Subject: Survey aeroplane that needs no runway

Hello,

We survey pipelines and power lines, often far from any strip. We need an unmanned hybrid aeroplane that takes off and lands vertically, then cruises on petrol. Our own workshop will build 30 a year for our crews and partner operators.

It must carry anything from no payload to 12 kg. Our sensor packs are up to 350 x 130 x 150 mm, look straight down through a clear window at least 65 mm across, and take 40 W at 24 V. Keep that window 250 mm above the ground. One tank should last 8 hours at about 100 km/h. Allow 3 minutes of hover per flight, with a quarter more lift in hand than the weight.

Take-off mass may be 60 kg at most, span 4.2 m and length 2.8 m. For our vans it must come apart into pieces no longer than 1.9 m, and two people with hand tools must be able to rig it.

It will meet 3 g in gusts and turns, and landings on short grass at twice its weight. We fly from 0 to 40 °C and get caught in showers. People stand close by on the ground, so one switch on the outside must make both the rotors and the engine dead without relying on software.

This is a working tool in the middle of its market: cost counts, but not ahead of a day's flying. We have what a light-aircraft and drone workshop usually has: welding, turning, milling, routing, printing, sheet forming, laser cutting, bending, painting and electronics assembly. Outside suppliers do castings, mouldings, extrusions, anodising, carbon stock, engines and motors. We do not have a laminating room.

Regards,
Head of flight operations

The designer's answer:

**What 54 kg asks for**

I budget 29 kg for the empty aircraft, but formed skins and plywood may bring it to about 33 kg before cables. With 12 kg of payload and 12 litres of petrol (12 x 0.74 = 9 kg), I size for 54 kg, or 530 N. Hover then needs 133 N from each of four rotors. At 3 g the wing lifts 1,590 N.

**Fixed lift rotors and a separate pusher**

Tilting rotors would save the pusher, but each pivot would have to carry 200 N, and one that jams may leave no way to hover. Four fixed rotors have no such joint. The price is their drag when they stand still in cruise.

The engine goes at the back. In the nose it would take the lift batteries' place and blow exhaust over the window. A 12 hp fuel-injected twin gives about 200 N of push, which takes 54 kg to 24 m/s in 54 x 24 / 200 = 6.5 s, before drag. Its generator gives 300 W.

**Fitting five propellers round one wing**

The lift propellers are 762 mm across and the pusher 584 mm. Half the boom spacing must exceed 381 + 292 = 673 mm, so I set it at 693. The two discs still pass within about 30 mm of each other. The rear lift discs begin 7 mm behind the trailing edge.

A tail on a central boom would foul the pusher, so it spans the two lift booms. A level tail between two fins would take an elevator and, to load both booms alike, two rudders. An inverted V with a flat top needs only two surfaces.

The wing spans 3.8 m, with chords from 438 to 302 mm and about 1.4 m² of area. At 28 m/s it flies at a lift coefficient of 530 / (0.5 x 1.225 x 28² x 1.4) = 0.79.

**Hover power**

At 65% rotor efficiency, 133 N takes 2.2 kW at the shaft, or 5.0 N m at 4,200 rpm. The motors give 5.2 N m for five minutes and 8 N m at the peak. All four draw 4 x 2,200 / 0.9 / 51.8 = 190 A. One 26 V pack would double that current, so two 7-cell packs stand in series. Using 80% of 14 Ah gives 11.2 / 190 x 60 = 3.5 minutes.

Leads step down from 35 to 16 to 10 mm², with plus and minus side by side. The compasses sit far out in the wings. The controllers' fins stand in the air under the booms.

**Booms and joints that fit a van**

A one-piece wing breaks the 1.9 m limit. Each half slides on a 40 x 37 mm carbon joiner instead. If the outer wings carry everything at 3 g, the root sees 795 N x 0.75 m = 596 N m, or 354 MPa in the tube. Two 19 mm spigots, 248 mm apart, resist the twist from the rotors, and T-handle screws lock them.

Each boom hangs on two M6 bolts. A front rotor at 200 N bends it by 200 x 0.608 = 122 N m at the front bolt. Two 25 x 3 carbon webs with four 6 x 4 caps take that at 82 MPa. Union nuts hold the tail. Its front spar is one bent-outline plate of 1.52 mm 7075: 45 N m gives 210 MPa at a hole.

**Skins without a laminating room**

Glass-epoxy skins would be stiffer, but need lay-up we don't have. Formed sheet suits 30 aircraft a year, provided each half leaves its mould freely, so every shell splits at its widest line. The fuselage is PET, which bears petrol. Wings, booms, tail and hatch are polycarbonate, which bears more heat.

Sheet is soft, so the loads go elsewhere. The wing's bending runs in carbon strips, two above the spar and one below. Beyond the joiner's end 510 N acts 0.52 m out; that is 265 N m, and over 49 mm it gives 225 MPa in the lower strip. The 0.7 mm wing skins get 3 mm of rigid foam, which I estimate makes them 15 times stiffer.

**Plates, blocks and mouldings**

Frames, floors and most ribs are laser-cut plywood: no tooling, and holes and slots come free. The boom rib is 18 mm thick and is routed, so its notches allow for the cutter's radius. Motor inserts and blocks are milled 6061, spigots and couplings turned. Wing tips, tail pods, knuckles and servo covers are printed PA12, since their shapes would need costly moulds. The tank is rotationally moulded HDPE with an even 3 mm wall and wide radii.

**Balancing zero to 12 kg**

Payload sits ahead of the wing. The lift packs normally stand in the nose, but above 7 kg they move 537 mm aft to a second station. That shifts the balance by 4 x 537 / 54 = 40 mm, a tenth of the chord. I estimate the centre of gravity stays between about 15% and 40% of the chord, from a full tank to an empty one, with the payload against the rear stop. The crew has to remember the move. Forgetting it could cost control, so the autopilot compares front and rear rotor power in hover and lands again if the balance is out; its limits need tests.

**Control forces**

At 40 m/s and full deflection an aileron needs about 0.3 x 980 x 0.757 x 0.08² = 1.4 N m. Through a 29 mm arm and a 37 mm horn the servo gives 1.1 N m, against 2 rated. The tail and throttle use the same servo.

**Legs, petrol and rain**

Two sprung bows of 6.35 mm 7075 need no wheels. At twice the weight a foot takes 277 N, 307 mm outside its bolts. That is 85 N m, or 296 MPa across the bolt holes, against a yield near 500.

The tank vents through a roll-over valve and a mast clear of the mufflers. A steel shield covers the part of the firewall that faces them. The hatch seal is squeezed by 30%, and six drains empty the belly.

**Building and servicing**

Frames and floors are bonded into the belly before the top shell closes it. Tank, boards and batteries go in through the openings and come out the same way. The firewall comes off with the engine by four screws. Each control-surface servo comes out with its cover. In the field: booms, wings, lock screws, tail, then propellers.

**Check against the brief**

- Payload 12 kg: to be tested. It needs the packs moved aft, and the balance weighed.
- Sensor pack: met in size, but with the lift packs aft it is missed for a 350 mm one whose lens is in the middle. It stands between the floor's strap slots, 145 mm apart, with about 200 mm of height and about 415 mm of length, up to a lift lead that crosses the front of the bay, even with the packs aft. The window's centre is then 127 mm from the rear stop, so a sensor pack 350 mm long must have its lens about 62 to 127 mm from one end. At 62 mm it stands 127 - 62 = 65 mm ahead of the stop, and 12 kg there shifts the balance 12 x 65 / (54 - 9) = 17 mm forward with an empty tank, past the 15%; that must be checked too. I must ask the buyer where the lenses sit: one in the middle needs the window 175 - 127 = 48 mm further forward and a strap moved.
- Window: met, 76 mm clear against 65, and 290 mm up. I estimate that the legs sink 20 mm under 54 kg, which leaves 270 against 250. The pusher's tips clear the ground by only 134 mm unloaded, and about 95 mm in a hard landing.
- 40 W at 24 V: met, the socket gives 48 W.
- Eight hours: to be tested. It allows 1.1 kg/h, about 2 kW, and so needs a lift-to-drag ratio near 11 with legs and stopped rotors in the wind. The drag must be added up first; a shortfall needs fairings or a larger tank.
- Hover 3 minutes: 3.5 calculated, to be tested. With full payload the front motors need 5.3 N m, just over their rating of 5.2, and 5.3 x 57 / 54 = 5.6 with 3 kg of cables. Their maker must confirm that for 3 minutes at 40 °C, or larger motors go in.
- Lift in hand: 190 N against 139 N on a front rotor, 37%; to be tested.
- Mass: to be weighed. I estimate 54 kg, and cables may add 3 kg, which would cut the lift in hand to 29% and the hover to 3.2 minutes.
- Span and length: met, 3.8 m of 4.2 and 2.48 m of 2.8.
- Longest piece: met, 1.71 m of 1.9.
- Rigging by two people with hand tools: to be tested.
- 3 g and hard landings: not shown yet. The joiner's 354 MPa and the strips' 225 must be set against their suppliers' strengths, and the legs need a fatigue sum with the notch at their bolt holes. If one fails, that tube, strip or sheet must be thicker. Bonded joints to be tested.
- Heat and showers: to be tested.
- Stop switch: met as a circuit; reaching it is to be tested. On the fuselage it would lie between the turning discs, so it stands on the left wing tip, 1,830 - 693 - 381 = 756 mm outside them. A printed pad gives it a flat seat, and its nut is bonded inside, so that the switch screws out from above. Twelve signal poles at the wing root would leave none for its six cores, so the plugs have eighteen. The cores pass 27 mm from the compass and are twisted to spare it. Two poles open the lift contactor and a third cuts ignition, pump and starter; all three circuits are also open while the left wing is off.
- Cost: not costed.

Two more hazards stay open. The lift circuit has no fuse, because a blown one would drop the aircraft. A short could burn the packs, so they are ordered with protection that carries the motors' peak, 4 x 100 = 400 A, and opens on a dead short; if tests show that it doesn't, each needs a fuse that does. The 30 mm between pusher and lift discs must be proved with the engine shaking on its rubber mounts; if they can touch, the booms must move outward.

The model that follows has neither a window for a lens in the middle nor fuses for the packs. To do, all before release:

1. Test the packs' protection, and add fuses if it fails.
2. Program the balance check and test its limits.
3. Settle the lens position.

design.py (build123d, millimetres) builds the pieces and their assembly, and ends with product, the parts list, where each made piece names the folder of its shop programs. Its other words: bodies: what moves as one, the first standing still; joins: how the copies of a body hold; joints: a tree, each at 0 in the pose drawn; flexible: thin and springy; loops: pins that close a linkage; cables: drawn only; order: each copy with the way it comes from, and how far; show: about six seconds of the product at work; carries: the load of its use; yearly: how many are made in a year; spec: the ratings, loads, sizes and flows of such a product; drives: what moves each axis; tools: tool points with their payload; balances: it walks, flies, swims or balances. Part 1 of 6:

FILE: design.py
"""Hybrid VTOL survey aeroplane: four electric lift rotors on two booms, a petrol pusher, an inverted-V tail.

x runs forward from the leading edge of the wing root, y to the left, z up. Paired pieces are drawn for the left side.
"""

import functools
import math
from bisect import bisect
from collections import namedtuple

from build123d import *


# Bonds are epoxy, and bare plywood is sealed with epoxy after bonding
BOND, TAIL_BOND, EDGE_BOND = 0.12, 0.19, 0.02  # glue lines, the last where a plate meets a skin at a slant
SEAM = 0.8  # gap round the hatch and the deck cover
TAPE, TAPE_ROOM = 0.4, 12  # glass tape laps the seams of the half shells from inside; the ribs stop so far short of a leading edge
POD_WALL, WING_WALL, BOOM_WALL, TAIL_WALL = 1.2, 0.7, 1.0, 0.96
PLY, THIN_PLY, THICK_PLY, FIRE_PLY, BOOM_RIB = 4, 3, 6, 9, 18
M3_CLEAR, M4_CLEAR, M6_CLEAR = 3.4, 4.5, 6.6
PILOT, EAR_PILOT = 1.6, 2.1  # for tapping screws of 2.2 and 2.9
T_NUT = {3: (4.2, 3, 10, 0.8), 6: (7.5, 8, 19, 1.2)}  # barrel across and long, flange across and thick
PLUG, PLUG_NOSE, PLUG_FLOAT = (42, 20, 24), (36, 14, 14), 0.3  # both halves of the root and boom connectors: long, wide and deep
PLUG_EARS, PLUG_SCREWS, PLUG_SEAT, PLUG_PLATE = (62, 10, 2), 52, 4.85, (84, 32.2)  # the seat is from the mating face to the back of the ears
PLUG_HOLES, PLUG_HOLE_D = (-20, 0, 20), 32  # three holes make a connector's window in a skin
PACK_PLUG, SMALL_PLUG, COAXIAL = (30, 24, 22, 12), (22, 18, 16, 10), (22, 14, 12, 10)  # round connectors: body across and long, nose across and long
PLUG_FLANGE = (2, 1.5)  # of the round connectors: wide and thick
MAIN_LEAD, WING_LEAD, BOOM_LEAD, STARTER_LEAD, FUEL_HOSE = 11, 8, 6.5, 6.5, 9  # single cores of 35, 16, 10 and 10 mm2, and the hose in its fire sleeve

# Fuselage. Rows: x, half width, height of chine, crown and keel, fullness above and below the chine
NOSE_X, FIREWALL_X, ROOT_Y = 826, -600, 213
POD = [
    (-606, 108, 416, 483, 328, 2.2, 2.8), (-520, 138, 428, 497, 309, 2.1, 2.9), (-440, 162, 445, 507, 293, 1.9, 2.9),
    (-340, 177, 447, 512, 284, 2.0, 2.8), (-220, 183, 449, 513, 283, 2.4, 2.7), (-100, 184, 452, 513, 283, 2.6, 2.6),
    (0, 184, 454, 513, 283, 2.9, 2.6), (80, 185, 447, 513, 283, 3.0, 2.6), (230, 186, 428, 529, 283, 2.6, 2.6),
    (380, 186, 411, 541, 283, 2.35, 2.5), (520, 182, 398, 536, 287, 2.2, 2.4), (640, 163, 386, 512, 299, 2.1, 2.3),
    (720, 128, 378, 477, 314, 2.0, 2.2), (780, 79, 371, 431, 332, 2.0, 2.1), (815, 32, 367, 391, 351, 2.0, 2.0),
    (830, 7, 366, 373, 359, 2.0, 2.0),
]
LEDGE = [(-606, 0), (-530, 0), (-480, 12), (-438, 53), (-400, 70), (-220, 62), (-40, 58), (0, 30), (25, 11), (90, 0), (830, 0)]  # x, how far the wing stub stands out
POD_STEPS = [(-640, 16), (-500, 12), (-440, 8), (-380, 14), (-300, 22), (-120, 22), (-40, 8), (10, 7), (80, 16), (200, 32), (560, 32), (720, 16), (800, 7), (830, 3)]  # x, spacing of the sections
HATCH = Pos(0, 0, 492) * Rot(0, 6.5, 0)  # the plane of the hatch's lower edge; the sizes of hatch and sill lie in it
HATCH_REAR, HATCH_FRONT = 72, [(714, 0), (709, 62), (695, 112), (678, 142), (650, 180)]
HATCH_PINS, HATCH_PIN_D, PIN_TIP_D = [(122, 107), (122, -107), (697, 0)], 6.35, 4
PIN_LUG_D, PIN_HOLE_D = 26, 6.7  # the hatch frame's lug, and the hole in it that the foot of the front pin is bonded in
HATCH_SCREW_X, HATCH_SCREWS, PIN_BLOCK = 102, (15, 10), (24, 20)  # four small heads behind each rear pin
SILL_TOP, SILL_ENDS, SILL_OPENING, SILL_RAIL, HATCH_RIB, HATCH_FRAME_FRONT = -1, (60, 730), (140, 676), 15, (290, 12), 690
SEAL_WIDE, SEAL_HIGH, SEAL_SQUEEZE, DRAIN_X, DRAIN_D = 6, 4, 1.2, (593, 200, 80, -100, -379, -492), 5  # a drain at the lowest point of each bay
DRIP_RAIL, TRAY_NOTCH_D = (170, 6), 30  # long and high
DECK, DECK_CORNER = [(-176, 158), (-260, 163), (-410, 135), (-486, 112)], 10
VENT_X, VENT = -502, (5, 36)
ANTENNA_AT, ANTENNA_D, ANTENNA_HOLE = (-214, 24), 70, 60
LATCH_X, LATCH_Z, KEEPER_Z, STUD_PITCH = 393, 427, 456, 10
FILLER_AT, GROMMET_AT, FITTING_D, GROMMET_D = (-381, 156), (-546, 391), 16, 14
BREATHER_AT, BREATHER_BODY, BREATHER_OUTLET, BREATHER_ARM = (-425, 118), (22, 30), 23, 30  # the valve across and high, its outlet above its foot, and its bracket wide
MAST_AT, MAST_LONG = (-390, 350), 120  # the tank's outlet, low in the left flank
WHIP_X, WHIP_LONG, COAX_WAY = -330, 80, (104, 8)  # the radio's antenna under the belly
PORT_X, PORT_D, BEZEL, PANE = 260, 76, (102, 292.5), (82, 2)  # the camera's window; its bezel across, and its top
DECK_SCREW_X = -439
DECK_POST_D, POST_THREAD, TONGUE_Y, TONGUE, DECK_LEDGE, PANEL_NUT = 7.938, 8, 60, (30, 16), (90, 15), (21, 3)
FIREWALL_BOLTS, CLEAT_Y, FIREWALL_GAP, BRACKET_TENON = [(62, 461), (62, 356)], 53, 0.5, (-3, 22)
FIREWALL_WASHER = (18, 6.4, 1.6)  # ISO 7093 M6, across, bore and thick: it keeps a screw's head out of the plywood
WAYS, WAY_D, WAY_RIM, GROMMET_RIM = [(26, 451), (32, 352)], 13, 2, 1.5  # through the firewall: engine loom and fuel hose
STARTER_WAYS, STARTER_WAY_D = [(8.5, 464), (-8.5, 464)], 10  # one for each core
STARTER_PLUG, STARTER_PLUG_Z = (10, 32, 16), (458, 472, 490)  # deep, and wide at its foot and its top; its foot, waist and top
SHIELD, SHIELD_TOP = 0.3, 404
NOSE_Z, PROBE_TIP, PROBE_D, CAP_SHANK_D = 366, 903, 6, 12
NOSE_FORMER_X, NOSE_FRAME_X, BAY_FRAME_X, FRONT_FRAME_X, REAR_FRAME_X, DECK_FRAME_X = 800, 738, 586, 5, -367, -483
FLOOR_Z, TRAY_Z, SHELF_Z, RAIL_Y, RAIL_WIDE = 310, 336, 454, 92, 16  # top faces
SHELF_X, SHELF_WIDE, SHELF_SCREW_X = (-476, -180), 210, (-455, -200)
TANK_X, TANK, TANK_BILGE, TANK_EAVE, TANK_EDGE, TANK_WALL = -184, (358, 310, 129), 83, 16, 12, 3  # 12 litres
TANK_GROWN = 1.04  # polyethylene swells 3% in petrol, and a moulding may be 1% over size
TANK_WINDOWS = [(-332, 40), (-240, 44), (-138, 70), (-48, 70)]  # in its floor: x and long
TANK_BANDS, STRAP_WIDE, STRAP, STRAP_Y = (-101, -11), 25, 1.5, 88  # both straps lie under the deck cover
BUNG_Z, NECK, BUNG_FLANGE, TANK_CAP = 408, (35.1, 14), 3, (42, 2)  # a 38-400 neck, across its root and long; the cap across, and its lip
NECK_PITCH, NECK_BEAD, NECK_TURNS, CAP_PLAY = 4.23, 1.2, 1.5, 0.3  # its round thread
NIPPLE_R, NIPPLE_LONG, PICKUP_X, PICKUP = 5.5, 14, -162, (12, 24)
PACK_X, REAR_PACK_X, PACK, BACKUP_X, BACKUP = 627, 90, (76, 190, 65), 700, (44, 134, 42)  # the lift batteries have two stations
STOP_WIDE, STOP_TOP, STOP_FOOT, STOP_TENON = 140, 455, (230, 30), (92, 30)  # its foot wide and high; a tenon from the middle, and wide
REAR_STOP, REAR_STOP_SCREWS, REAR_TENON, STOP_CLEAT = (184, 466), (130, 459), (80, 24), (32, 451)  # the rear station's forward stop: wide, and its top; a cleat: wide, and its foot
GUARD_TOP, GUARD_LEFT, REAR_SOCKET_Y, REAR_SOCKET_Z = 446, 136, 114, (372, 408)  # the guard is that station's aft stop
SUNK_HEAD, GUARD_SINK = (6.72, 1.86), 0.4  # ISO 10642 M3, across and high; it lies so far under the guard's face
PAYLOAD_STRAPS, PAYLOAD_STRAP_Y, FLOOR_WINDOWS = (200, 320, 440), 75, (PORT_X, 380, 500)
BOARD, SPACER, GUARD_GAP = 1.6, 10, 25
POWER_BOARD, AVIONICS_BOARD, BOARD_MARGIN, BOARD_RESTS = (120, 80), (116, 160), 5, 91  # two rests, so far apart, bear the push of the plugs
POWER_PANEL, PANEL_TENON, PANEL_SCREWS, LEAD_WINDOW = (200, 154), 100, (88, 455), (236, 26, 484)  # the window above it: wide, high, and its middle
BATTERY_PADS, WING_PADS, SENSE_PAD, CONTACTOR_PAD = [(-47, 4), (47, 4)], [(12, 27), (32, 27)], (9, -22), (9, -33)  # plus, minus
Terminal = namedtuple("Terminal", "thread hole palm barrel reach flats")  # a stud in the power board and the lug on it; the palm wide and thick
MAIN_TERMINAL, WING_TERMINAL = Terminal(8, 8.4, (17, 3), 13, 34, 13), Terminal(5, 5.3, (11, 2), 9.5, 24, 8)
TERMINAL_HIGH = 5  # a stud's hexagon holds its lug so far above the board
AVIONICS_PLUGS = {
    "supply": (-50, 54), "backup": (-36, 71), "engine": (-51, -26), "starter": (-51, -52), "left": (0, 72), "right": (0, -72),
    "autopilot": (50, -32), "reserve": (51, 40), "stop": (51, 0), "sense": (51, 21), "payload": (51, -58),
}

LEG_X, LEG_TOP, LEG_THICK, LEG_WIDE, FOOT_WIDE, LEG_SLOPE = (136, -417), 282, 6.35, 56, 30, 62
SHOULDER_Y, SHOULDER_R, FOOT_R, FOOT_FLAT, TOE_R = 128, 72, 39, 14, 10
LEG_BOLTS, LEG_BUSH_D, NUT_SINK, DOUBLER = (34, 90), 19, (8, 2.5), (66, 116)  # a bush is sunk for the end of its T-nut
LEG_PLY, LEG_BAND, LEG_FRAME_TOP, FLOOR_NOTCH_Y = 12, 20, 375, 100
KEEL_Y, ENGINE_KEEL_Y, ENGINE_KEEL_HIGH = (DOUBLER[1] + THICK_PLY) / 2 + 0.1, 66, 30

# Wing, in its own plane
WING = Pos(0, 0, 454) * Rot(0, -1.2, 0)
ROOT_CHORD, TIP_CHORD, TIP_Y, ROOT_GAP = 438, 302, 1806, 0.4
WING_FOIL, TAIL_FOIL, CAMBER_AT, EDGE = (0.14, 0.04), (0.12, 0), 0.4, 0.9  # NACA 4414 and 0012; half the trailing edge
TIP = [(1835, 1, 5, -139, 0.95), (1858, 6, 18, -152, 0.8), (1876, 15, 35, -190, 0.6), (1888, 28, 55, -265, 0.5), (1896, 46, 70, -345, 0.6), (1900, 66, 78, -412, 1)]  # y, rise, roll, leading edge, share of the thickness
NOTCH_X, NOTCH_Y, NOTCH_R, COVE = -354.6, 1045, 2.5, {1: 2.4, -1: 1.2}  # the corner of the notch
SPAR_AT, CAP, REAR_SPAR_X, SPAR_END, SPAR_TENON, ROUTED_R = 0.4, (12, 2), -350.7, 1790, 30, 2.05
ROOT_RIB_Y, INNER_RIB_Y, OUTER_RIB_Y, WING_RIBS = 216, 450, 884, (1075, 1360, 1775)
UPPER_CAPS, TRAILING_SPAR_X, TRAILING_SPAR = 2, -392, 2  # strips on top of the spar; a web between the skins inboard of the aileron
CORE, CORE_GAP, CORE_NOSE, RIB_FOOT = 3, 0.6, {1: 0.12, -1: 0.15}, 50  # rigid PET foam, 150 kg/m3, from that share of the chord to the rear spar
TIP_WALL, TIP_BAY, POWDER_HOLE = 2.4, (-412, -365), 6  # the hollow behind the hinge wire empties through a hole
SWITCH_AT, SWITCH_PAD = (-260, 1830, 33.5), (26, 6.5)  # the stop switch, on the left tip, outside the rotors' reach; its pad across and thick
COMPASS_AT, COMPASS = (-300, 1680), (24, 10)  # in each lower skin, a metre from the nearest lift lead
JOINER_AT, JOINER_D, SLEEVE_D, JOINER_END = (-150, 14), 40, 43, 720
SPIGOTS, SPIGOT_D, SPIGOT_END_D, SPIGOT_WALL, SPIGOT_ENDS = [(-55, 8), (-303, 13)], 19.05, 18, 1.65, (190, 462)
LOCK_Y, LOCK_D, LOCK_LONG, LOCK_BODY_D, LOCK_HIGH, LOCK_PLAY, LOCK_RING = 202, 6, 30, 10, 36, 0.8, (16, 1.2)
SOCKET, SOCKET_BOSS, SOCKET_TOP, SOCKET_BORE, SOCKET_LEAD = (25.4, 22, 28.575), (24, 4), 12.7, 19.5, 0.8
EYE_RISE, EYE_WIDE, EYE_D, EYE_THICK = 48, 26, 11, 3.42
ROOT_PLUG_AT, BOOM_PLUG_X, PLUG_NOTCH, SADDLE = (-240, 14), -258, (46, 18), (100, 20, 34)  # the saddle long, and how far it reaches outboard and inboard
LEAD_SLOT, LEAD_HOLES = (34, 26), [(-5, -11), (5, -11)]  # the socket's leads pass saddle and skin here: wide, and how far inboard
BOOM_BOLTS, BUSH_D, BUSH_HOLE, BOLT_SEAT_D, BOLT_SINK = (-105, -340), 12.9, 13, 10.5, 6

# Boom, about its own axis. Rows: x, half width, top, bottom, fullness above and below
BOOM_Y, BOOM_Z, BOOM_NOSE, BOOM_END = 693, 423, 605, -1028
BOOM = Pos(0, BOOM_Y, BOOM_Z)
BOOM_ROWS = [
    (-1036, 18.2, 18.2, 18.2, 2.1, 2.1), (-985, 20, 18.2, 18.2, 2.2, 2.2), (-890, 33, 20, 20, 3.6, 3.8), (-868, 39, 20, 20, 4.4, 3.4),
    (-826, 48, 20, 20, 5, 2.8), (-784, 39, 20, 20, 4.6, 3.2), (-745, 31, 20, 20, 4, 4), (-500, 31, 20, 20, 4, 4),
    (-456, 31, 25, 20, 4.5, 4), (-436, 31, 19.8, 20, 5, 4), (-340, 31, 18.3, 20, 5, 4), (-240, 31, 15.3, 20, 5, 4),
    (-150, 31, 12.8, 20, 5, 4), (-105, 31, 12.2, 20, 5, 4), (-75, 31, 13.2, 20, 5, 4), (-56, 31, 15.6, 20, 5, 4),
    (-44, 31, 19.6, 20, 5, 4), (-28, 31, 28, 20, 5, 4), (0, 31, 24, 20, 4.5, 4), (50, 31, 20, 20, 4, 4), (400, 31, 20, 20, 4, 4),
    (461, 39, 20, 20, 4.6, 3.2), (503, 48, 20, 20, 5, 2.7), (545, 40, 19.5, 18, 4.4, 2.7), (575, 33, 15, 13, 3, 2.5),
    (595, 22, 9.5, 8.5, 2.5, 2.4), (605, 11, 5, 5, 2.2, 2.2),
]
BOOM_RUNS = [(-1036, -745, 43), (-745, -500, 2), (-500, -400, 12), (-400, -75, 9), (-75, 50, 19), (50, 400, 2), (400, 605, 24)]  # from, to, sections
BOOM_RIM = [(-1036, 0), (-800, 0), (-745, 0.12), (420, 0.12), (475, 0), (605, 0)]  # x, how much thicker the upper skin is at its rim
MOTOR_X, MOTOR_D, MOTOR_HIGH, MOTOR_BOLTS, PROP_BOLTS, PROP_HUB = (503, -826), 92, 40, 35, 23, 9
PROP_ANGLES = (3, -1, 9, -4)  # front left, rear left, front right, rear right
LIFT_BLADE = [(8, 16, -16, 0, 8), (32, 15, -17, 3, 7.5), (55, 17, -26, 10, 6.5), (85, 21, -42, 18, 6), (115, 26, -48, 18, 5.5), (150, 30, -46, 16, 5), (200, 31, -38, 12, 4.4), (260, 27, -29, 9, 3.6), (320, 20, -20, 7, 2.8), (360, 13, -14, 7, 2.2), (381, 5, -11, 6, 1.6)]  # radius, leading and trailing edge, angle, thickness
BLOCK_WIDE, WEB, WEB_Z, WEB_ENDS, BOOM_CAP, BOOM_CAP_ENDS = 44.45, (3, 25), -3, (-896, 531), (6, 4), (-797, 474)
INSERT, INSERT_TOP, INSERT_BOSS, INSERT_PLATE, INSERT_LEG, LEAD_HOLE = (56, 34.925), 20.3, (43.3, 2.3), 4, 3, 12
BOOM_BLOCK, BLOCK_TOP, BUSH_SEAT, BLOCK_WAY, WAY_BORE = (24, 15.875), 5, 2, (13.5, 12), 10
TAIL_BLOCK, TAIL_BLOCK_SCREWS = (40, 31.75), (8, 32)  # the screws from the rear end of the webs
FORMER_X, CONTROLLER_X, CONTROLLER, CONTROLLER_WINDOW = (100, 380, -520, -720), (250, -620), (70, 30, 20), (94, 35)
STUB_D, STUB_WALL, STUB_LEAD, STUB_ENDS, SLEEVE_FRONT = 28, 1.5, 0.5, (-1027, WEB_ENDS[0] + TAIL_BLOCK[0]), -985
BOOM_SCREW_X, SOCKET_SCREW_X, TUBE_SCREW_X = -1008, -1038, -1096
UNION_D, UNION_PITCH, UNION_X, NUT_D, NUT_ENDS = 38, 1.5, -1066, 43, (-18, 10)  # M38 x 1.5, the thread
COUPLING_D, PILOT_D, PILOT_LONG, FLANGE, FERRULE_LONG, FERRULE_BORE, UNION_THREAD = 34.2, 30, 20, (36, 4), 40, 24, 14
RING, RING_Z, RING_SEAT, RING_GROOVE = (35, 2), -16.05, 35.2, 2.7  # O-ring 35 x 2, squeezed by a fifth

# Tail
TAIL_LE, TAIL_CHORD, TAIL_SLOPE, TOP_HALF = -1287, 284, 31, 125
PANEL = BOOM * Rot(-TAIL_SLOPE, 0, 0)  # y runs down the panel, z out of its upper face
PANEL_LONG = (BOOM_Y - TOP_HALF) / math.cos(math.radians(TAIL_SLOPE))
TAIL_TOP = Pos(0, 0, BOOM_Z + PANEL_LONG * math.sin(math.radians(TAIL_SLOPE)))
TUBE_D, TUBE_ENDS, FAIRING, TAIL_PLUG = 32, (-1400, -1070), 26, 36
TAIL_POD = [(-1282, 18.5), (-1490, 18.5), (-1535, 15), (-1565, 8), (-1574, 3)]  # x, radius
POD_HOLLOW = [(-1501, 15.8), (-1535, 13), (-1555, 8.8), (-1566, 5)]  # x, radius: its cone is hollow, and empties into the bore
TAIL_NOTCH_X, TAIL_NOTCH_R, TOP_SCREW_X = -1491.4, 1.6, -1401  # the corners of the notch
TAIL_SPARS, TAIL_RIBS, TAIL_LEAD_X = (-1366, -1488.5), (-612, -330, -95), -1462
TAIL_SPAR_THICK, TAIL_SPAR_HOLES, KNUCKLE_LAP, KNUCKLE_WALL = 1.52, (18, 28), 16, 1.8  # the holes across, and their pitch

# Control surfaces, about their hinge wires
Flap = namedtuple("Flap", "name frame ends wire chord tail floor ribs travel poses servo_y cover cover_screws")
HINGE_DEPTH, WIRE_D, WIRE_POINT, WIRE_WAY, HINGE_HOLE, HINGE_EYE, LID_NOSE = 3.8, 2, 0.5, 2.8, 2.25, 2.5, 2
WIRE_SCREW, WIRE_SCREW_SINK = 10, 7.2  # from the end of a wire to the seat of the screw that shuts it in
FLAP_SKIN, FLAP_PLATE, FLAP_SPAR_X, FLOOR_SETBACK, HORN_ROOT = 0.8, 2, -13, 7, -32
AILERON_AXIS, RUDDER_AXIS = (-358.4, 17.2), (-1495.2, 6.55)
AILERON = Flap("Aileron", WING * Pos(AILERON_AXIS[0], 0, AILERON_AXIS[1]), (1047, 1804), (1046, 1856), 79.6, -16.3, -21.2, WING_RIBS, 20, (0, 5), 1413, (76, 84), (42, 75))
RUDDER = Flap("Ruddervator", PANEL * Pos(RUDDER_AXIS[0], 0, RUDDER_AXIS[1]), (-640, -65), (-646, 2), 75.8, -5.65, -16.9, TAIL_RIBS, 25, (-20, -20), -282, (76, 70), (62, 62))
TAB_THICK, TANG_Z, TANG_HIGH, TANG_LONG, TANG_HOLE, TANG_KEYS = 1.9, -9.5, 6, 42, 8, (18, 27, 36)
SERVO_AT, HORN_AT, ARM, ARM_FACE, BALL_LONG, LINK_LONG, ROD_LONG, STUD_LONG = (74, -6.8), (-8, -35.8), 29, 17, 6, 20, 82, 60
SERVO, SERVO_HOLES, SERVO_OFFSET, SERVO_EAR = (40, 20), (48, 10), 10, 2.5  # standard-size servo
COVER_AT, COVER_WALL, ARM_SLOT = (9, -4), 1.2, (42, 6)  # the middle of a servo's cover, from the shaft and the face of the ears
COVER_WINDOW, ACCESS_D, ACCESS_PITCH, COVER_PAD, COVER_BLOCK, SERVO_POST = (58, 50), 50, (12, 10), 2.5, (13, 13), (7, 10)

# Engine, about the point where its shaft meets the firewall
ENGINE = Pos(FIREWALL_X, 0, 426)
ENGINE_BOLTS, ISOLATOR, BACKPLATE = (84, 76), (20, 18), 5
CYLINDER_X, HUB_X, PUSHER_HUB, PUSHER_BOLTS, PUSHER_ANGLE, STARTER_AT = -55, -170, 24, 29, -29, (12, 54)
PUSHER_BLADE = [(10, 18, -18, 0, 21), (35, 17, -17, 15, 18), (65, 20, -19, 38, 12), (110, 26, -24, 32, 8), (160, 26, -25, 23, 6.4), (215, 21, -22, 17, 4.8), (265, 11, -17, 14, 3.2), (292, -2, -13, 13, 1.8)]
INTAKE_X, INTAKE_BORE, THROTTLE_Z, THROTTLE_Y, THROTTLE_TRAVEL = -47, 26, -80, 8, 40
THROTTLE = ENGINE * Pos(INTAKE_X, 0, THROTTLE_Z) * Rot(180, 0, 0)
NOSE_END, GEAR_X, CRANK_D, MUFFLER_AT, TIE_RODS = -128, -139, 20, (84, -58), [(-20, 38), (-33, 24)]

# Boxes with two screw ears: size, and where the middle of the base lies
Unit = namedtuple("Unit", "size place")
EAR = (5, 2)
AUTOPILOT = Unit((94, 44, 30), Pos(-238, -52, SHELF_Z))
MODEM = Unit((70, 45, 16), Pos(-238, 52, SHELF_Z))
AIRSPEED = Unit((30, 24, 14), Pos(NOSE_FRAME_X - PLY / 2, 0, 390) * Plane.ZY.location * Rot(0, 0, 90))
POWER_UNIT = Unit((110, 56, 30), Pos(DECK_FRAME_X - THICK_PLY / 2, 0, 428) * Plane.ZY.location * Rot(0, 0, 90))
CONTACTOR = Unit((90, 40, 26), Pos(FRONT_FRAME_X + 1.5 * PLY, 0, 335) * Plane.YZ.location)
ENGINE_UNIT = Unit((90, 56, 22), Pos(DECK_FRAME_X + THICK_PLY / 2, 0, 372) * Plane.YZ.location)
IGNITION = Unit((62, 38, 24), Pos(FIREWALL_X + FIRE_PLY, 0, 424) * Plane.YZ.location)
PUMP = Unit((30, 68, 32), Pos(LEG_X[1], 0, FLOOR_Z))
POWER_PLACE = Pos(FRONT_FRAME_X + 1.5 * PLY + SPACER, 0, 400) * Plane.YZ.location
AVIONICS_PLACE = Pos(-358, 0, SHELF_Z + SPACER)
SOCKET_Y, PACK_SOCKET_Z, ARMING_Z = 137, 362, 398  # in the bay frame; the backup battery's socket is opposite the arming plug
PAYLOAD_SOCKET_AT = (-140, 463)  # in the front frame

FOOT = (Align.CENTER, Align.CENTER, Align.MIN)
HEAD = (Align.CENTER, Align.CENTER, Align.MAX)
ACROSS, LENGTHWISE = Plane.YZ.location, Plane.XZ.location  # how frames and ribs stand
FLIP, AFT, OUTBOARD = Rot(180, 0, 0), Rot(0, -90, 0), Rot(-90, 0, 0)  # z down, z aft, z to the left


# ---------------------------------------------------------------- Lines and surfaces

def along(rows, x):
    """The sizes at x, on curves that pass through the rows and never overshoot them."""
    k = min(max(bisect([row[0] for row in rows], x) - 1, 0), len(rows) - 2)

    def slope(i, c):
        p, q = ((rows[j + 1][c] - rows[j][c]) / (rows[j + 1][0] - rows[j][0]) for j in (max(i - 1, 0), min(i, len(rows) - 2)))
        return 2 * p * q / (p + q) if p * q > 0 else 0

    h = rows[k + 1][0] - rows[k][0]
    t = (x - rows[k][0]) / h
    return [(1 + 2 * t) * (1 - t) ** 2 * rows[k][c] + t * t * (3 - 2 * t) * rows[k + 1][c] + h * t * (1 - t) * ((1 - t) * slope(k, c) - t * slope(k + 1, c)) for c in range(1, len(rows[0]))]


def stations(steps):
    xs = [steps[0][0]]
    while xs[-1] < steps[-1][0]:
        xs.append(xs[-1] + along(steps, xs[-1])[0])
    return [xs[0] + (x - xs[0]) * (steps[-1][0] - xs[0]) / (xs[-1] - xs[0]) for x in xs]


def spread(a, b, count):
    return [a + (b - a) * k / (count - 1) for k in range(count)]


def curve(poles):
    """The fair curve that touches the middle of each side of a polygon."""
    return Edge.make_bspline(poles, [0, 0, *range(len(poles) - 1), *[len(poles) - 2] * 2], 2)


def crossing(poles, axis, value):
    """The first point of that curve whose X, Y or Z has the value."""
    ends = [poles[0], *((a + b) / 2 for a, b in zip(poles[1:-2], poles[2:-1])), poles[-1]]
    for a, p, b in zip(ends, poles[1:], ends[1:]):
        u, v, w = (getattr(q, axis) - value for q in (a, p, b))
        if u * w <= 0:
            t, step = 0.5, 0.25
            for _ in range(20):
                t += math.copysign(step, u * (u * (1 - t) ** 2 + 2 * v * t * (1 - t) + w * t * t))
                step /= 2
            return a * (1 - t) ** 2 + p * (2 * t * (1 - t)) + b * t * t


def moved_in(poles, axis, depth):
    """The polygon with each side moved inward by depth(corner, normal)."""
    normals = [Vector(axis).cross(b - a).normalized() for a, b in zip(poles, poles[1:])]
    return [p + (m * depth(k, m) + n * depth(k, n)) / (1 + m.dot(n)) for k, (p, m, n) in enumerate(zip(poles, [normals[0], *normals], [*normals, normals[-1]]))]


def shoulder(wide, low, high, full):
    """Corners round a quarter of a section; full is 2 for an ellipse and 5 for a rounded square."""
    return [(wide * y ** (2 / full), low + (high - low) * z ** (2 / full)) for y, z in ((0.98, 0.2), (0.85, 0.57), (0.57, 0.85), (0.2, 1))]


def foil(aft, chord, side, shape):
    """Height of a NACA four-digit section above (side 1) or below (side -1) its chord."""
    s, (thickness, camber) = aft / chord, shape
    half = 5 * thickness * (0.2969 * s ** 0.5 - 0.126 * s - 0.3516 * s ** 2 + 0.2843 * s ** 3 - 0.1036 * s ** 4)
    mean = camber * (1 - ((s - CAMBER_AT) / (CAMBER_AT if s < CAMBER_AT else 1 - CAMBER_AT)) ** 2)
    return chord * (half + side * mean) + EDGE * s


def pod_lines(x, side):
    """Half a fuselage section from the chine to the crown or keel; the ledge blends it into the wing root."""
    wide, chine, crown, keel, *full = along(POD, x)
    ledge, = along(LEDGE, x)
    high, blend = (crown - chine, chine - keel)[side < 0], math.tanh(ledge / 22)
    stub = math.hypot(foil(min(6 * math.log1p(math.exp(-x / 6)), ROOT_CHORD), ROOT_CHORD, side, WING_FOIL), 6) * blend
    a, b = 0.04 * high * (1 - blend) + stub - blend, 0.08 * high * (1 - blend) + stub + 3 * blend
    corners = [(wide + ledge, 0.08), (wide + ledge - 0.03 * a, a), (wide - 0.03 * b, b), *shoulder(wide * (1 - 0.13 * blend * (side > 0)), b, high, full[side < 0])]
    return [Vector(x, y, chine + side * h) for y, h in corners]


def boom_lines(x, side):
    """Half a boom section, from just past the parting to the top or bottom."""
    wide, top, bottom, *full = along(BOOM_ROWS, x)
    high = (top, bottom)[side < 0]
    return [Vector(x, y, side * h) for y, h in ((wide + 0.2, -4), (wide, -0.15 * high), (wide - 0.01 * high, 0.15 * high), *shoulder(wide, 0.1 * high, high, full[side < 0]))]


def arch(lines, x, side, inset=0, thick=0):
    """A section from rim to rim, inset from the skin, and further where a plate of that thickness meets it at a slant."""
    here, aft, fore = ([*p, *(Vector(v.X, -v.Y, v.Z) for v in p[::-1])] for p in (lines(x + dx, side) for dx in (0, -0.5, 0.5)))
    slant = lambda k, normal: abs((fore[k] - aft[k]).dot(normal))
    poles = moved_in(here, (side, 0, 0), lambda k, n: inset * math.hypot(1, slant(k, n)) + slant(k, n) * thick / 2)
    poles[0].Z = poles[-1].Z = here[0].Z
    return poles


def sheet(sections):
    return Shell.make_loft([Wire([edge]) for edge in sections]).faces()[0]


def between(a, b):
    return Solid(Shell([a, b, *(Face.make_surface_from_curves(p, q) for p, q in zip(a.edges(), b.edges()))]))


@functools.cache
def pod_face(side, inset=0):
    return sheet(curve(arch(pod_lines, x, side, inset)) for x in stations(POD_STEPS))


def pod_skin(side):
    return between(pod_face(side), pod_face(side, POD_WALL))


@functools.cache
def boom_half(side, inset=0):
    """The upper or lower half of a boom as a solid that reaches past the parting and the rear end."""
    past, faces = Vector(0, 0, -side * (3 + inset)), []
    for run in BOOM_RUNS:
        arches = [arch(boom_lines, x - inset, side, inset) for x in spread(*run)]
        faces += between(sheet(map(curve, arches)), sheet(Edge.make_line(p[0] + past, p[-1] + past) for p in arches)).faces()
    bulkheads = ShapeList(face for face in faces if face.bounding_box(optimal=False).size.X < 0.1).sort_by(Axis.X)[1:-1]
    return Solid(Shell([face for face in faces if face not in bulkheads]))


def pod_spot(x, side, axis, value, inset=0):
    """The tangent plane of the fuselage on its left side, z outward and x toward the crown or keel."""
    at = lambda dx, dv: crossing(arch(pod_lines, x + dx, side, inset), axis, value + dv)
    up = (at(0, 0.5) - at(0, -0.5)) * (-1 if axis == "Y" else side)
    return Plane(at(0, 0), x_dir=up, z_dir=(at(0.5, 0) - at(-0.5, 0)).cross(up) * -side).location


def section(lines, x, thick, wall, bond=BOND):
    """The outline of a frame that is bonded into the fuselage or a boom."""
    skip = 1 if lines is pod_lines else 2
    up, down = (arch(lines, x, side, wall + bond, thick)[skip:-skip] for side in (1, -1))
    poles = [(p.Y, p.Z) for p in up + down[::-1]]
    return Face(Wire([Edge.make_bspline(poles, range(len(poles) + 1), 2, periodic=True)]))


def strip(upper, lower):
    """The face between two curves, each given by points."""
    return Face(Wire([Edge.make_spline([Vector(p) for p in lower]), Edge.make_line(lower[-1], upper[-1]), Edge.make_spline([Vector(p) for p in upper[::-1]]), Edge.make_line(upper[0], lower[0])]))


def deck_outline(edge):
    return strip(edge, [(x, -y) for x, y in edge])


def floor_outline(rear, front, top):
    """The outline of a level plate that is bonded into the belly."""
    return deck_outline([(x, crossing(arch(pod_lines, x, -1, POD_WALL + EDGE_BOND), "Z", top - PLY).Y) for x in spread(rear, front, 24)])


def sill_edge(rear, front, level, less=0):
    """Where the inside of the fuselage passes that height above the plane of the hatch."""
    spots = [(x, (HATCH * Pos(x, 0, level)).position) for x in spread(rear, front, 36)]
    return [(x, crossing(arch(pod_lines, p.X, 1, POD_WALL + BOND), "Z", p.Z).Y - less) for x, p in spots]


def foil_lines(nose, chord, y, side, shape, inset=0):
    """One face of an aerofoil, from just past the parting at its nose to just past its trailing edge."""
    afts = [chord * (1 - math.cos(k * math.pi / 18)) / 2 for k in range(1, 17)] + [0.995 * chord, chord + 6]
    lip = 0.5 * foil(afts[0], chord, 0, shape)
    poles = [Vector(nose - a, y, side * h) for a, h in ((-0.1, -lip - 2), (0, -lip), (0, lip), *((a, foil(a, chord, side, shape)) for a in afts))]
    return moved_in(poles, (0, -side, 0), lambda k, n: inset)


def chord_at(y):
    return ROOT_CHORD + (TIP_CHORD - ROOT_CHORD) * (y - ROOT_Y) / (TIP_Y - ROOT_Y)


def wing_lines(y, side, inset=0):
    return foil_lines(chord_at(y) - ROOT_CHORD, chord_at(y), y, side, WING_FOIL, inset)


def tail_lines(y, side, inset=0):
    return foil_lines(TAIL_LE, TAIL_CHORD, y, side, TAIL_FOIL, inset)


def height(lines, x, y, side, inset=0):
    return crossing(lines(y, side, inset), "X", x).Z


def skin_spot(lines, x, y, side, inset=0):
    """The tangent plane of a wing or tail skin, z outward."""
    at = lambda dx, dy: Vector(x + dx, y + dy, height(lines, x + dx, y + dy, side, inset))
    return Plane(at(0, 0), x_dir=at(1, 0) - at(-1, 0), z_dir=(at(1, 0) - at(-1, 0)).cross(at(0, 1) - at(0, -1)) * side).location


def foil_face(lines, y, inset=0, rear=None, front=None):
    """An aerofoil section lying flat, cut off square at rear and front."""
    upper, lower = ([(p.X, p.Z) for p in lines(y, side, inset)[2:-3 if inset else -1]] for side in (1, -1))
    face = Face(Wire([curve(upper[::-1] + lower), Edge.make_line(lower[-1], upper[-1])]))
    for x, keep in ((rear, Keep.TOP), (front, Keep.BOTTOM)):
        face = face if x is None else face.split(Plane.YZ.offset(x), keep)
    return face


def foil_half(lines, ends, side, inset=0):
    """The upper or lower half of a wing or tail panel as a solid that reaches past the parting and both ends."""
    wires = []
    for y in (ends[0] - 8 - inset, ends[1] + 8 + inset):
        poles = lines(y, side, inset)
        corners = [poles[-1], *(Vector(p.X, y, -side * (9 + inset)) for p in (poles[-1], poles[0])), poles[0]]
        wires.append(Wire([curve(poles), *(Edge.make_line(a, b) for a, b in zip(corners, corners[1:]))]))
    return Solid.make_loft(wires, ruled=True)


def tape(lines, spots, heights, wall, bond=BOND, level=lambda spot: 0):
    """Glass tape inside a seam, between those heights above its level."""
    def face(inset):
        return sheet(Edge.make_spline([crossing(lines(spot, 1 if h > 0 else -1, inset), "Z", level(spot) + h) for h in heights]) for spot in spots)

    return between(face(wall + bond), face(wall + bond + TAPE))


def slab(xs, ys, zs):
    """A box between pairs of coordinates."""
    return Solid.make_box(*(abs(b - a) for a, b in (xs, ys, zs)), Plane((min(xs), min(ys), min(zs))))


def centred(thick):
    """The sketch plane of a plate whose middle lies at z = 0."""
    return Plane.XY.offset(-thick / 2)


def corners(long, wide):
    return [(x * long / 2, y * wide / 2) for x in (1, -1) for y in (1, -1)]


def seen_from(frame, *places):
    """x and y of places, in the frame of a plate."""
    return [tuple((frame.inverse() * place).position)[:2] for place in places]


def turned(profile):
    """A lathe piece from its (radius, z) corners."""
    with BuildPart() as piece:
        with BuildSketch(Plane.XZ):
            Polygon(*profile, align=None)
        revolve(axis=Axis.Z)
    return piece.part


def mirrored(shape, about=Plane.XZ):
    with BuildPart() as piece:
        add(shape)
        mirror(about=about, mode=Mode.REPLACE)
    return piece.part


# ---------------------------------------------------------------- Places that several pieces share

def right(place, flat=False):
    """The mirror image of a place, for a piece that is symmetric about its XZ plane, or flat."""
    plane, image = Plane(place), lambda v: Vector(v.X, -v.Y, v.Z)
    return Plane(image(plane.origin), x_dir=image(plane.x_dir), z_dir=image(plane.z_dir) * (-1 if flat else 1)).location


def both(*places, flat=False):
    return [*places, *(right(place, flat) for place in places)]


def ears(unit):
    return [unit.place * Pos(way * (unit.size[0] / 2 + EAR[0]), 0) for way in (1, -1)]


def board_holes(size):
    return corners(*(v - 2 * BOARD_MARGIN for v in size))


def frame_place(x):
    return Pos(x, 0, 0) * ACROSS


def spanwise(at, y):
    """A place in the wing whose z points outboard."""
    return WING * Pos(at[0], y, at[1]) * OUTBOARD


def spar_x(y):
    return chord_at(y) * (1 - SPAR_AT) - ROOT_CHORD


def cap_z(y, side, layers=0):
    """The face of a spar cap that lies against the skin, or of what lies under so many strips."""
    return side * (min(side * height(wing_lines, spar_x(y) + dx, y, side, WING_WALL + BOND) for dx in (-CAP[0] / 2, CAP[0] / 2)) - layers * (CAP[1] + 0.06))


def core_edges(cell, y, side):
    """The rear and the front edge of a core ahead of the main spar (cell 1) or behind it."""
    by_cap = spar_x(y) + cell * (CAP[0] / 2 + CORE_GAP)
    return (by_cap, chord_at(y) * (1 - CORE_NOSE[side]) - ROOT_CHORD) if cell > 0 else (REAR_SPAR_X + THIN_PLY / 2 + CORE_GAP, by_cap)


def core_spot(x, y, side, depth=0):
    """So deep in a core, from the face that is bonded to the skin."""
    return (skin_spot(wing_lines, x, y, side, WING_WALL + BOND) * Pos(0, 0, -depth)).position


@functools.cache
def lower_core_plane(cell, bays):
    """The lower cores are flat, and lie on the highest point of their skin. x and y are nearly the wing's."""
    root, tip = ([core_spot(x, y, -1) for x in spread(*core_edges(cell, y, -1), 9)] for y in bays)
    chord = root[-1] - root[0] + tip[-1] - tip[0]
    plane = Plane(Vector(), x_dir=chord, z_dir=chord.cross(tip[0] + tip[-1] - root[0] - root[-1]))
    return plane.offset(max(plane.to_local_coords(p).Z for p in root + tip) + CORE / 2)


def tab_ys(flap):
    return [y - (THIN_PLY + TAB_THICK) / 2 - 0.08 for y in flap.ribs]


def flap_rib_ys(flap):
    """End ribs, and a rib beside each hinge tab; they hold the flap along its wire."""
    beside = [y + way * (FLAP_PLATE + 0.3) for y, way in zip(tab_ys(flap), (1, -1, -1))]
    return [flap.ends[0] + 4, *beside, flap.ends[1] - 4]


def servo_spot(flap):
    """Where a servo's shaft passes the face of its ears, in the wing or the tail panel."""
    x, z = AILERON_AXIS if flap is AILERON else RUDDER_AXIS
    return Vector(x + SERVO_AT[0], flap.servo_y, z + SERVO_AT[1])


def cover_spots(flap, *spots):
    return [(servo_spot(flap).X + COVER_AT[0] + x, flap.servo_y + COVER_AT[1] + y) for x, y in spots]


def cover_screws(flap):
    return [skin_spot(wing_lines if flap is AILERON else tail_lines, x, y, -1) for x, y in cover_spots(flap, *corners(*flap.cover_screws))]


def horn_y(flap):
    return flap.servo_y + ARM_FACE - FLAP_PLATE / 2


def block_place(x):
    """The top of a boom block, square to the wing, where the foot of a hard point stands in it."""
    tilt = Plane(WING).x_dir
    return WING * Pos(x, BOOM_Y, round(BOOM_Z + BLOCK_TOP - WING.position.Z - x * tilt.Z))


def bush_long(x):
    return round(height(wing_lines, x, BOOM_Y, 1) - (WING.inverse() * block_place(x)).position.Z + BUSH_SEAT)


ROOT_RIB_FACE = ROOT_Y - 0.5 - PLY  # inner face of the fuselage's root rib
EYE_Y = ROOT_RIB_FACE - EYE_THICK / 2 - 0.05
SPAR_FRAME_X = [(WING * Pos(JOINER_AT[0], 0, JOINER_AT[1])).position.X + way * (SLEEVE_D + PLY + BOND) / 2 for way in (1, -1)]
SPAR_START = ROOT_RIB_Y + PLY / 2 + 0.15
SPAR_WAY = Vector(spar_x(TIP_Y) - spar_x(ROOT_Y), TIP_Y - ROOT_Y).normalized()
SPAR = WING * Plane((spar_x(0), 0, 0), x_dir=SPAR_WAY, z_dir=(SPAR_WAY.Y, -SPAR_WAY.X, 0)).location
CAPS = {1: UPPER_CAPS, -1: 1}
INNER_BAYS, OUTER_BAYS = (SPAR_START, BOOM_Y - BOOM_RIB / 2 - 0.15), (BOOM_Y + BOOM_RIB / 2 + 0.15, WING_RIBS[2] - THIN_PLY / 2 - 0.15)
ROOT_PLUG = spanwise(ROOT_PLUG_AT, (ROOT_RIB_FACE + ROOT_RIB_Y + PLY / 2) / 2) * FLIP
BOOM_PLUG_Z = round(height(wing_lines, BOOM_PLUG_X, BOOM_Y, -1), 1)
BOOM_PLUG = WING * Pos(BOOM_PLUG_X, BOOM_Y, BOOM_PLUG_Z)
COMPASS_SPOT = skin_spot(wing_lines, *COMPASS_AT, -1, -BOND)
MOUTH_D = round(NECK[0] - 2 * TANK_WALL - 2)
THREAD_START = -2 - NECK_TURNS * NECK_PITCH
TANK_PLACE = Pos(TANK_X, 0, FLOOR_Z + TANK[2] / 2)
PANEL_SPOTS = both(Pos(FRONT_FRAME_X + PLY / 2, *PANEL_SCREWS) * ACROSS)
MAST, WHIP = pod_spot(MAST_AT[0], -1, "Z", MAST_AT[1]), pod_spot(WHIP_X, -1, "Y", 0)
BREATHER = Pos(*BREATHER_AT, SHELF_Z - PLY - THICK_PLY - 0.05)
GUARD_X = POWER_PLACE.position.X + BOARD + GUARD_GAP + PLY / 2
REAR_STOP_X = REAR_PACK_X + PACK[0] / 2 + PLY / 2 + 0.6
STOP_CLEAT_X = REAR_STOP_X - (PLY + THICK_PLY) / 2
STOP_SPOTS = both(Pos(REAR_STOP_X - PLY / 2, *REAR_STOP_SCREWS) * ACROSS)
PIN_BLOCK_PLACE = pod_spot(HATCH_SCREW_X, 1, "Y", HATCH_PINS[0][1], POD_WALL + 0.35)
HATCH_SCREW_SPOTS = [PIN_BLOCK_PLACE * Pos(y, x, POD_WALL + 0.35) for x, y in corners(*HATCH_SCREWS)]
LOCK_SCREWS = [WING * Pos(x, LOCK_Y, z + SOCKET_TOP) for x, z in SPIGOTS]
HATCH_FRAME_Z = SILL_TOP + SEAL_HIGH - SEAL_SQUEEZE + THIN_PLY / 2
STOP_X = (HATCH * Pos(SILL_OPENING[1], 0, SILL_TOP - PLY)).position.X - PLY / 2 - 0.03
LEG_BOLT_SPOTS = [(x + dx, y) for x in LEG_X for dx, y in corners(*LEG_BOLTS)]
LEG_BUSH_LONG = FLOOR_Z - PLY - THICK_PLY - LEG_TOP
ENGINE_MOUNTS = [ENGINE * Pos(0, y, z) * AFT for y, z in corners(*ENGINE_BOLTS)]
FIREWALL_SCREWS = both(*(Pos(FIREWALL_X, y, z) * AFT for y, z in FIREWALL_BOLTS))
CLEAT_X, DECK_LEDGE_X = FIREWALL_X + 1.5 * FIRE_PLY, SPAR_FRAME_X[1] - PLY - 0.05
LATCH, KEEPER = (pod_spot(LATCH_X, 1, "Z", z) for z in (LATCH_Z, KEEPER_Z))
SWITCH, FILLER = WING * Pos(*SWITCH_AT), pod_spot(FILLER_AT[0], 1, "Y", FILLER_AT[1], -0.85)  # the filler stands on a gasket
GROMMET = pod_spot(GROMMET_AT[0], -1, "Z", GROMMET_AT[1])
ANTENNA = pod_spot(ANTENNA_AT[0], 1, "Y", ANTENNA_AT[1])
TONGUE_PLACE = pod_spot(DECK[0][0] - 8, 1, "Y", TONGUE_Y, POD_WALL + BOND) * Pos(0, 0, -FLAP_PLATE / 2)
DECK_POST_LONG = round(along(POD, DECK_SCREW_X - 4)[2] - POD_WALL - 0.06 - SHELF_Z, 1)
SHELF_SCREWS = [(x, y) for x in SHELF_SCREW_X for y in (RAIL_Y, -RAIL_Y)]
CONTROLLERS = [Unit(CONTROLLER, BOOM * Pos(x, 0, BLOCK_TOP - THIN_PLY) * FLIP) for x in CONTROLLER_X]
MOTORS = both(*(BOOM * Pos(x, 0, INSERT_TOP) for x in MOTOR_X))
ROTORS = [place * Rot(0, 0, angle) for place, angle in zip(MOTORS, PROP_ANGLES)]
PUSHER = ENGINE * Pos(HUB_X, 0, 0) * Rot(PUSHER_ANGLE + 90, 0, 0) * AFT


def studs(place, count):
    return [place * Pos((k - (count - 1) / 2) * STUD_PITCH, 0) for k in range(count)]


def drill(places, d, reach=8, seam=40):
    """Cuts holes square to a skin."""
    with Locations(*places):
        Cylinder(d / 2, 2 * reach, rotation=(0, 0, seam), mode=Mode.SUBTRACT)


# ---------------------------------------------------------------- Fuselage skins

def hatch_outline(less=0):
    front = [Vector(x - less, y) for x, y in HATCH_FRONT]
    front = [Vector(p.X, -p.Y) for p in front[:0:-1]] + front
    rest = [front[-1], (front[-1].X, 200), (HATCH_REAR + less, 200), (HATCH_REAR + less, -200), (front[0].X, -200), front[0]]
    return Face(Wire([Edge.make_spline(front), *Wire.make_polygon(rest, close=False).edges()]))


def opening_edges():
    """The rear and the front edge of the hatch's opening, seen from above."""
    front = hatch_outline().edges().filter_by(GeomType.BSPLINE)[0]
    rows = [(HATCH_REAR, 195 * math.sin(t)) for t in spread(-1.3, 1.3, 17)], [tuple(front @ t)[:2] for t in spread(0, 1, 17)]
    inside = lambda x, y: abs(y) < along(POD, (HATCH * Pos(x, 0, 0)).position.X + 12)[0] - 4
    return [seen_from(Pos(), *(HATCH * Pos(x, y, max(hatch_top(x, y), 0) if inside(x, y) else 0) for x, y in row)) for row in rows]


def cover_outline(less=0):
    with BuildSketch() as outline:
        Polygon(*DECK, *((x, -y) for x, y in DECK[::-1]), align=None)
        fillet(outline.vertices().filter_by(lambda v: DECK[-1][0] < v.X < DECK[0][0]), 300)
        fillet(outline.vertices().filter_by(lambda v: round(v.X) in (DECK[0][0], DECK[-1][0])), DECK_CORNER)
        if less:
            offset(amount=-less)
    return outline.face()


def deck_slots():
    """The vent behind the deck cover, and the slots for the lifting eyes."""
    eye = seen_from(Pos(), WING * Pos(JOINER_AT[0], EYE_Y, height(wing_lines, JOINER_AT[0], ROOT_Y, 1)))[0]
    with BuildSketch() as slots:
        with Locations((VENT_X, 0)):
            SlotOverall(VENT[1], VENT[0], rotation=90)
        with Locations(eye, (eye[0], -eye[1])):
            SlotOverall(EYE_WIDE + 5, EYE_THICK + 1.2)
    return slots.sketch


def top_holes():
    locks = [place * Pos(0, 0, height(wing_lines, x, ROOT_Y, 1) - z - SOCKET_TOP) for place, (x, z) in zip(LOCK_SCREWS, SPIGOTS)]
    return [(both(*locks), LOCK_BODY_D + 1), ([FILLER], FITTING_D + 0.5), (both(*studs(LATCH, 2)), 3.1)]

def belly_holes():
    bushes = [Pos(x, y, crossing(arch(pod_lines, x, -1), "Y", y).Z) * FLIP for x, y in LEG_BOLT_SPOTS]
    drains = [Pos(x, 0, along(POD, x)[3]) * Rot(0, 180, 0) for x in DRAIN_X]
    return [(bushes, LEG_BUSH_D), (drains, DRAIN_D), (both(GROMMET), GROMMET_D), ([MAST, WHIP], FITTING_D + 0.5)]


def hatch_top(x, y, inset=0):
    """The height of the fuselage above the plane of the hatch."""
    z = 0
    for _ in range(4):
        p = (HATCH * Pos(x, y, z)).position
        z += crossing(arch(pod_lines, p.X, 1, inset), "Y", p.Y).Z - p.Z
    return z


def hatch_holes():
    return [([Pos(x, y, hatch_top(x, y)) for x, y in HATCH_PINS], HATCH_PIN_D + 0.05), ([HATCH.inverse() * p for p in both(KEEPER)], 3.1), ([HATCH.inverse() * p for p in both(*HATCH_SCREW_SPOTS)], 2.4)]


def cover_holes():
    return [([Pos(DECK_SCREW_X, 0, along(POD, DECK_SCREW_X)[2])], M3_CLEAR)]


def antenna_outline():
    return Face(Wire.make_circle(ANTENNA_HOLE / 2)).moved(Pos(*ANTENNA_AT))


def port_outline():
    return Face(Wire.make_circle(PORT_D / 2)).moved(Pos(PORT_X, 0))


def make_belly():
    with BuildPart() as belly:
        add(pod_skin(-1))
        add(slab((FIREWALL_X, NOSE_X), (-ROOT_Y, ROOT_Y), (200, 600)), mode=Mode.INTERSECT)
        extrude(port_outline(), amount=FLOOR_Z, mode=Mode.SUBTRACT)
        for places, d in belly_holes():
            drill(places, d)
    return belly.part


def make_top_shell():
    with BuildPart() as shell:
        add(pod_skin(1))
        add(slab((FIREWALL_X, NOSE_X), (-ROOT_Y, ROOT_Y), (200, 600)), mode=Mode.INTERSECT)
        add(Solid.extrude(strip(*opening_edges()), (0, 0, 600)).split(Plane(HATCH)), mode=Mode.SUBTRACT)
        with BuildSketch():
            add(cover_outline())
            add(deck_slots())
        extrude(amount=600, mode=Mode.SUBTRACT)
        for places, d in top_holes():
            drill(places, d, 6)
    return shell.part


def make_hatch():
    with BuildPart() as hatch:
        add(pod_skin(1).moved(HATCH.inverse()))
        with BuildSketch(Plane.XY.offset(SEAM)):
            add(hatch_outline(SEAM))
        extrude(amount=150, mode=Mode.INTERSECT)
        for places, d in hatch_holes():
            drill(places, d)
    return hatch.part


def make_deck_cover():
    with BuildPart() as cover:
        add(pod_skin(1))
        with BuildSketch():
            add(cover_outline(SEAM))
            add(antenna_outline(), mode=Mode.SUBTRACT)
        extrude(amount=600, mode=Mode.INTERSECT)
        for places, d in cover_holes():
            drill(places, d)
    return cover.part


def seam_tape(xs, bond):
    lines = lambda x, side, inset: arch(pod_lines, x, side, inset)
    return tape(lines, xs, spread(-10, 10, 6), POD_WALL, bond, lambda x: along(POD, x)[1])


def chine_tape():
    """Behind it the root ribs and the frames, close together, tie the halves"""
    return seam_tape(spread(70, NOSE_FRAME_X - PLY, 45), BOND)


def cone_tape():
    """From the firewall's cleat to where the wing stub starts: here the shell alone carries the engine"""
    return seam_tape(spread(CLEAT_X + FIRE_PLY / 2 + 1, LEDGE[1][0] + 10, 12), BOND)


def make_window_bezel():
    """Bonded in the belly; the pane is bedded in its top"""
    with BuildPart() as bezel:
        with BuildSketch(Plane.XY.offset(BEZEL[1])), Locations((PORT_X, 0)):
            Circle(BEZEL[0] / 2)
            Circle(PORT_D / 2, mode=Mode.SUBTRACT)
        extrude(amount=-10)
        add(between(pod_face(-1, POD_WALL + BOND), pod_face(-1, POD_WALL + 9)), mode=Mode.INTERSECT)
        with Locations((PORT_X, 0, BEZEL[1])):
            Cylinder(PANE[0] / 2 + 0.15, PANE[1], align=HEAD, mode=Mode.SUBTRACT)
    return bezel.part


# ---------------------------------------------------------------- Fuselage structure

def t_nut_holes(spots, size=3):
    with Locations(*spots):
        Circle(T_NUT[size][0] / 2, mode=Mode.SUBTRACT)


def round_holes(spots, d):
    with Locations(*spots):
        Circle(d / 2, mode=Mode.SUBTRACT)


def windows(spots, long, wide, radius=0):
    with Locations(*spots):
        RectangleRounded(long, wide, radius, mode=Mode.SUBTRACT) if radius else Rectangle(long, wide, mode=Mode.SUBTRACT)


def plug_window():
    """Cuts a root rib for the ears of its connector."""
    return RectangleRounded(PLUG_EARS[0] + 2, PLUG[1] + 2, 6, mode=Mode.SUBTRACT)


def plug_seat():
    """Cuts a plate for the body of a connector and for its two screws."""
    windows([(0, 0)], PLUG[0] + 0.3, PLUG[1] + 0.3, 3)
    round_holes([(way * PLUG_SCREWS / 2, 0) for way in (1, -1)], EAR_PILOT)


def tank_way():
    """The opening that the tank slides through, level with the floors, when it has swollen."""
    return tank_outline(grown=TANK_GROWN).moved(Pos(0, FLOOR_Z + TANK_GROWN * TANK[2] / 2 - 0.3))


def rear_tenons():
    """Both stops of the rear battery station stand in the cargo floor."""
    with Locations(*((way * REAR_TENON[0], FLOOR_Z) for way in (1, -1))):
        Rectangle(REAR_TENON[1], 2 * PLY - 0.2)


def make_nose_former():
    with BuildPart() as former:
        with BuildSketch(centred(PLY)):
            add(section(pod_lines, NOSE_FORMER_X, PLY, POD_WALL, 0))
            round_holes([(0, NOSE_Z)], CAP_SHANK_D + 0.15)
        extrude(amount=PLY)
    return former.part


def make_nose_frame():
    with BuildPart() as frame:
        with BuildSketch(centred(PLY)):
            add(section(pod_lines, NOSE_FRAME_X, PLY, POD_WALL, EDGE_BOND))
            windows([(0, 358)], 130, 30, 14)
            round_holes([(-58, 412), (58, 412)], 26)
            t_nut_holes(seen_from(frame_place(NOSE_FRAME_X), *ears(AIRSPEED)))
        extrude(amount=PLY)
    return frame.part
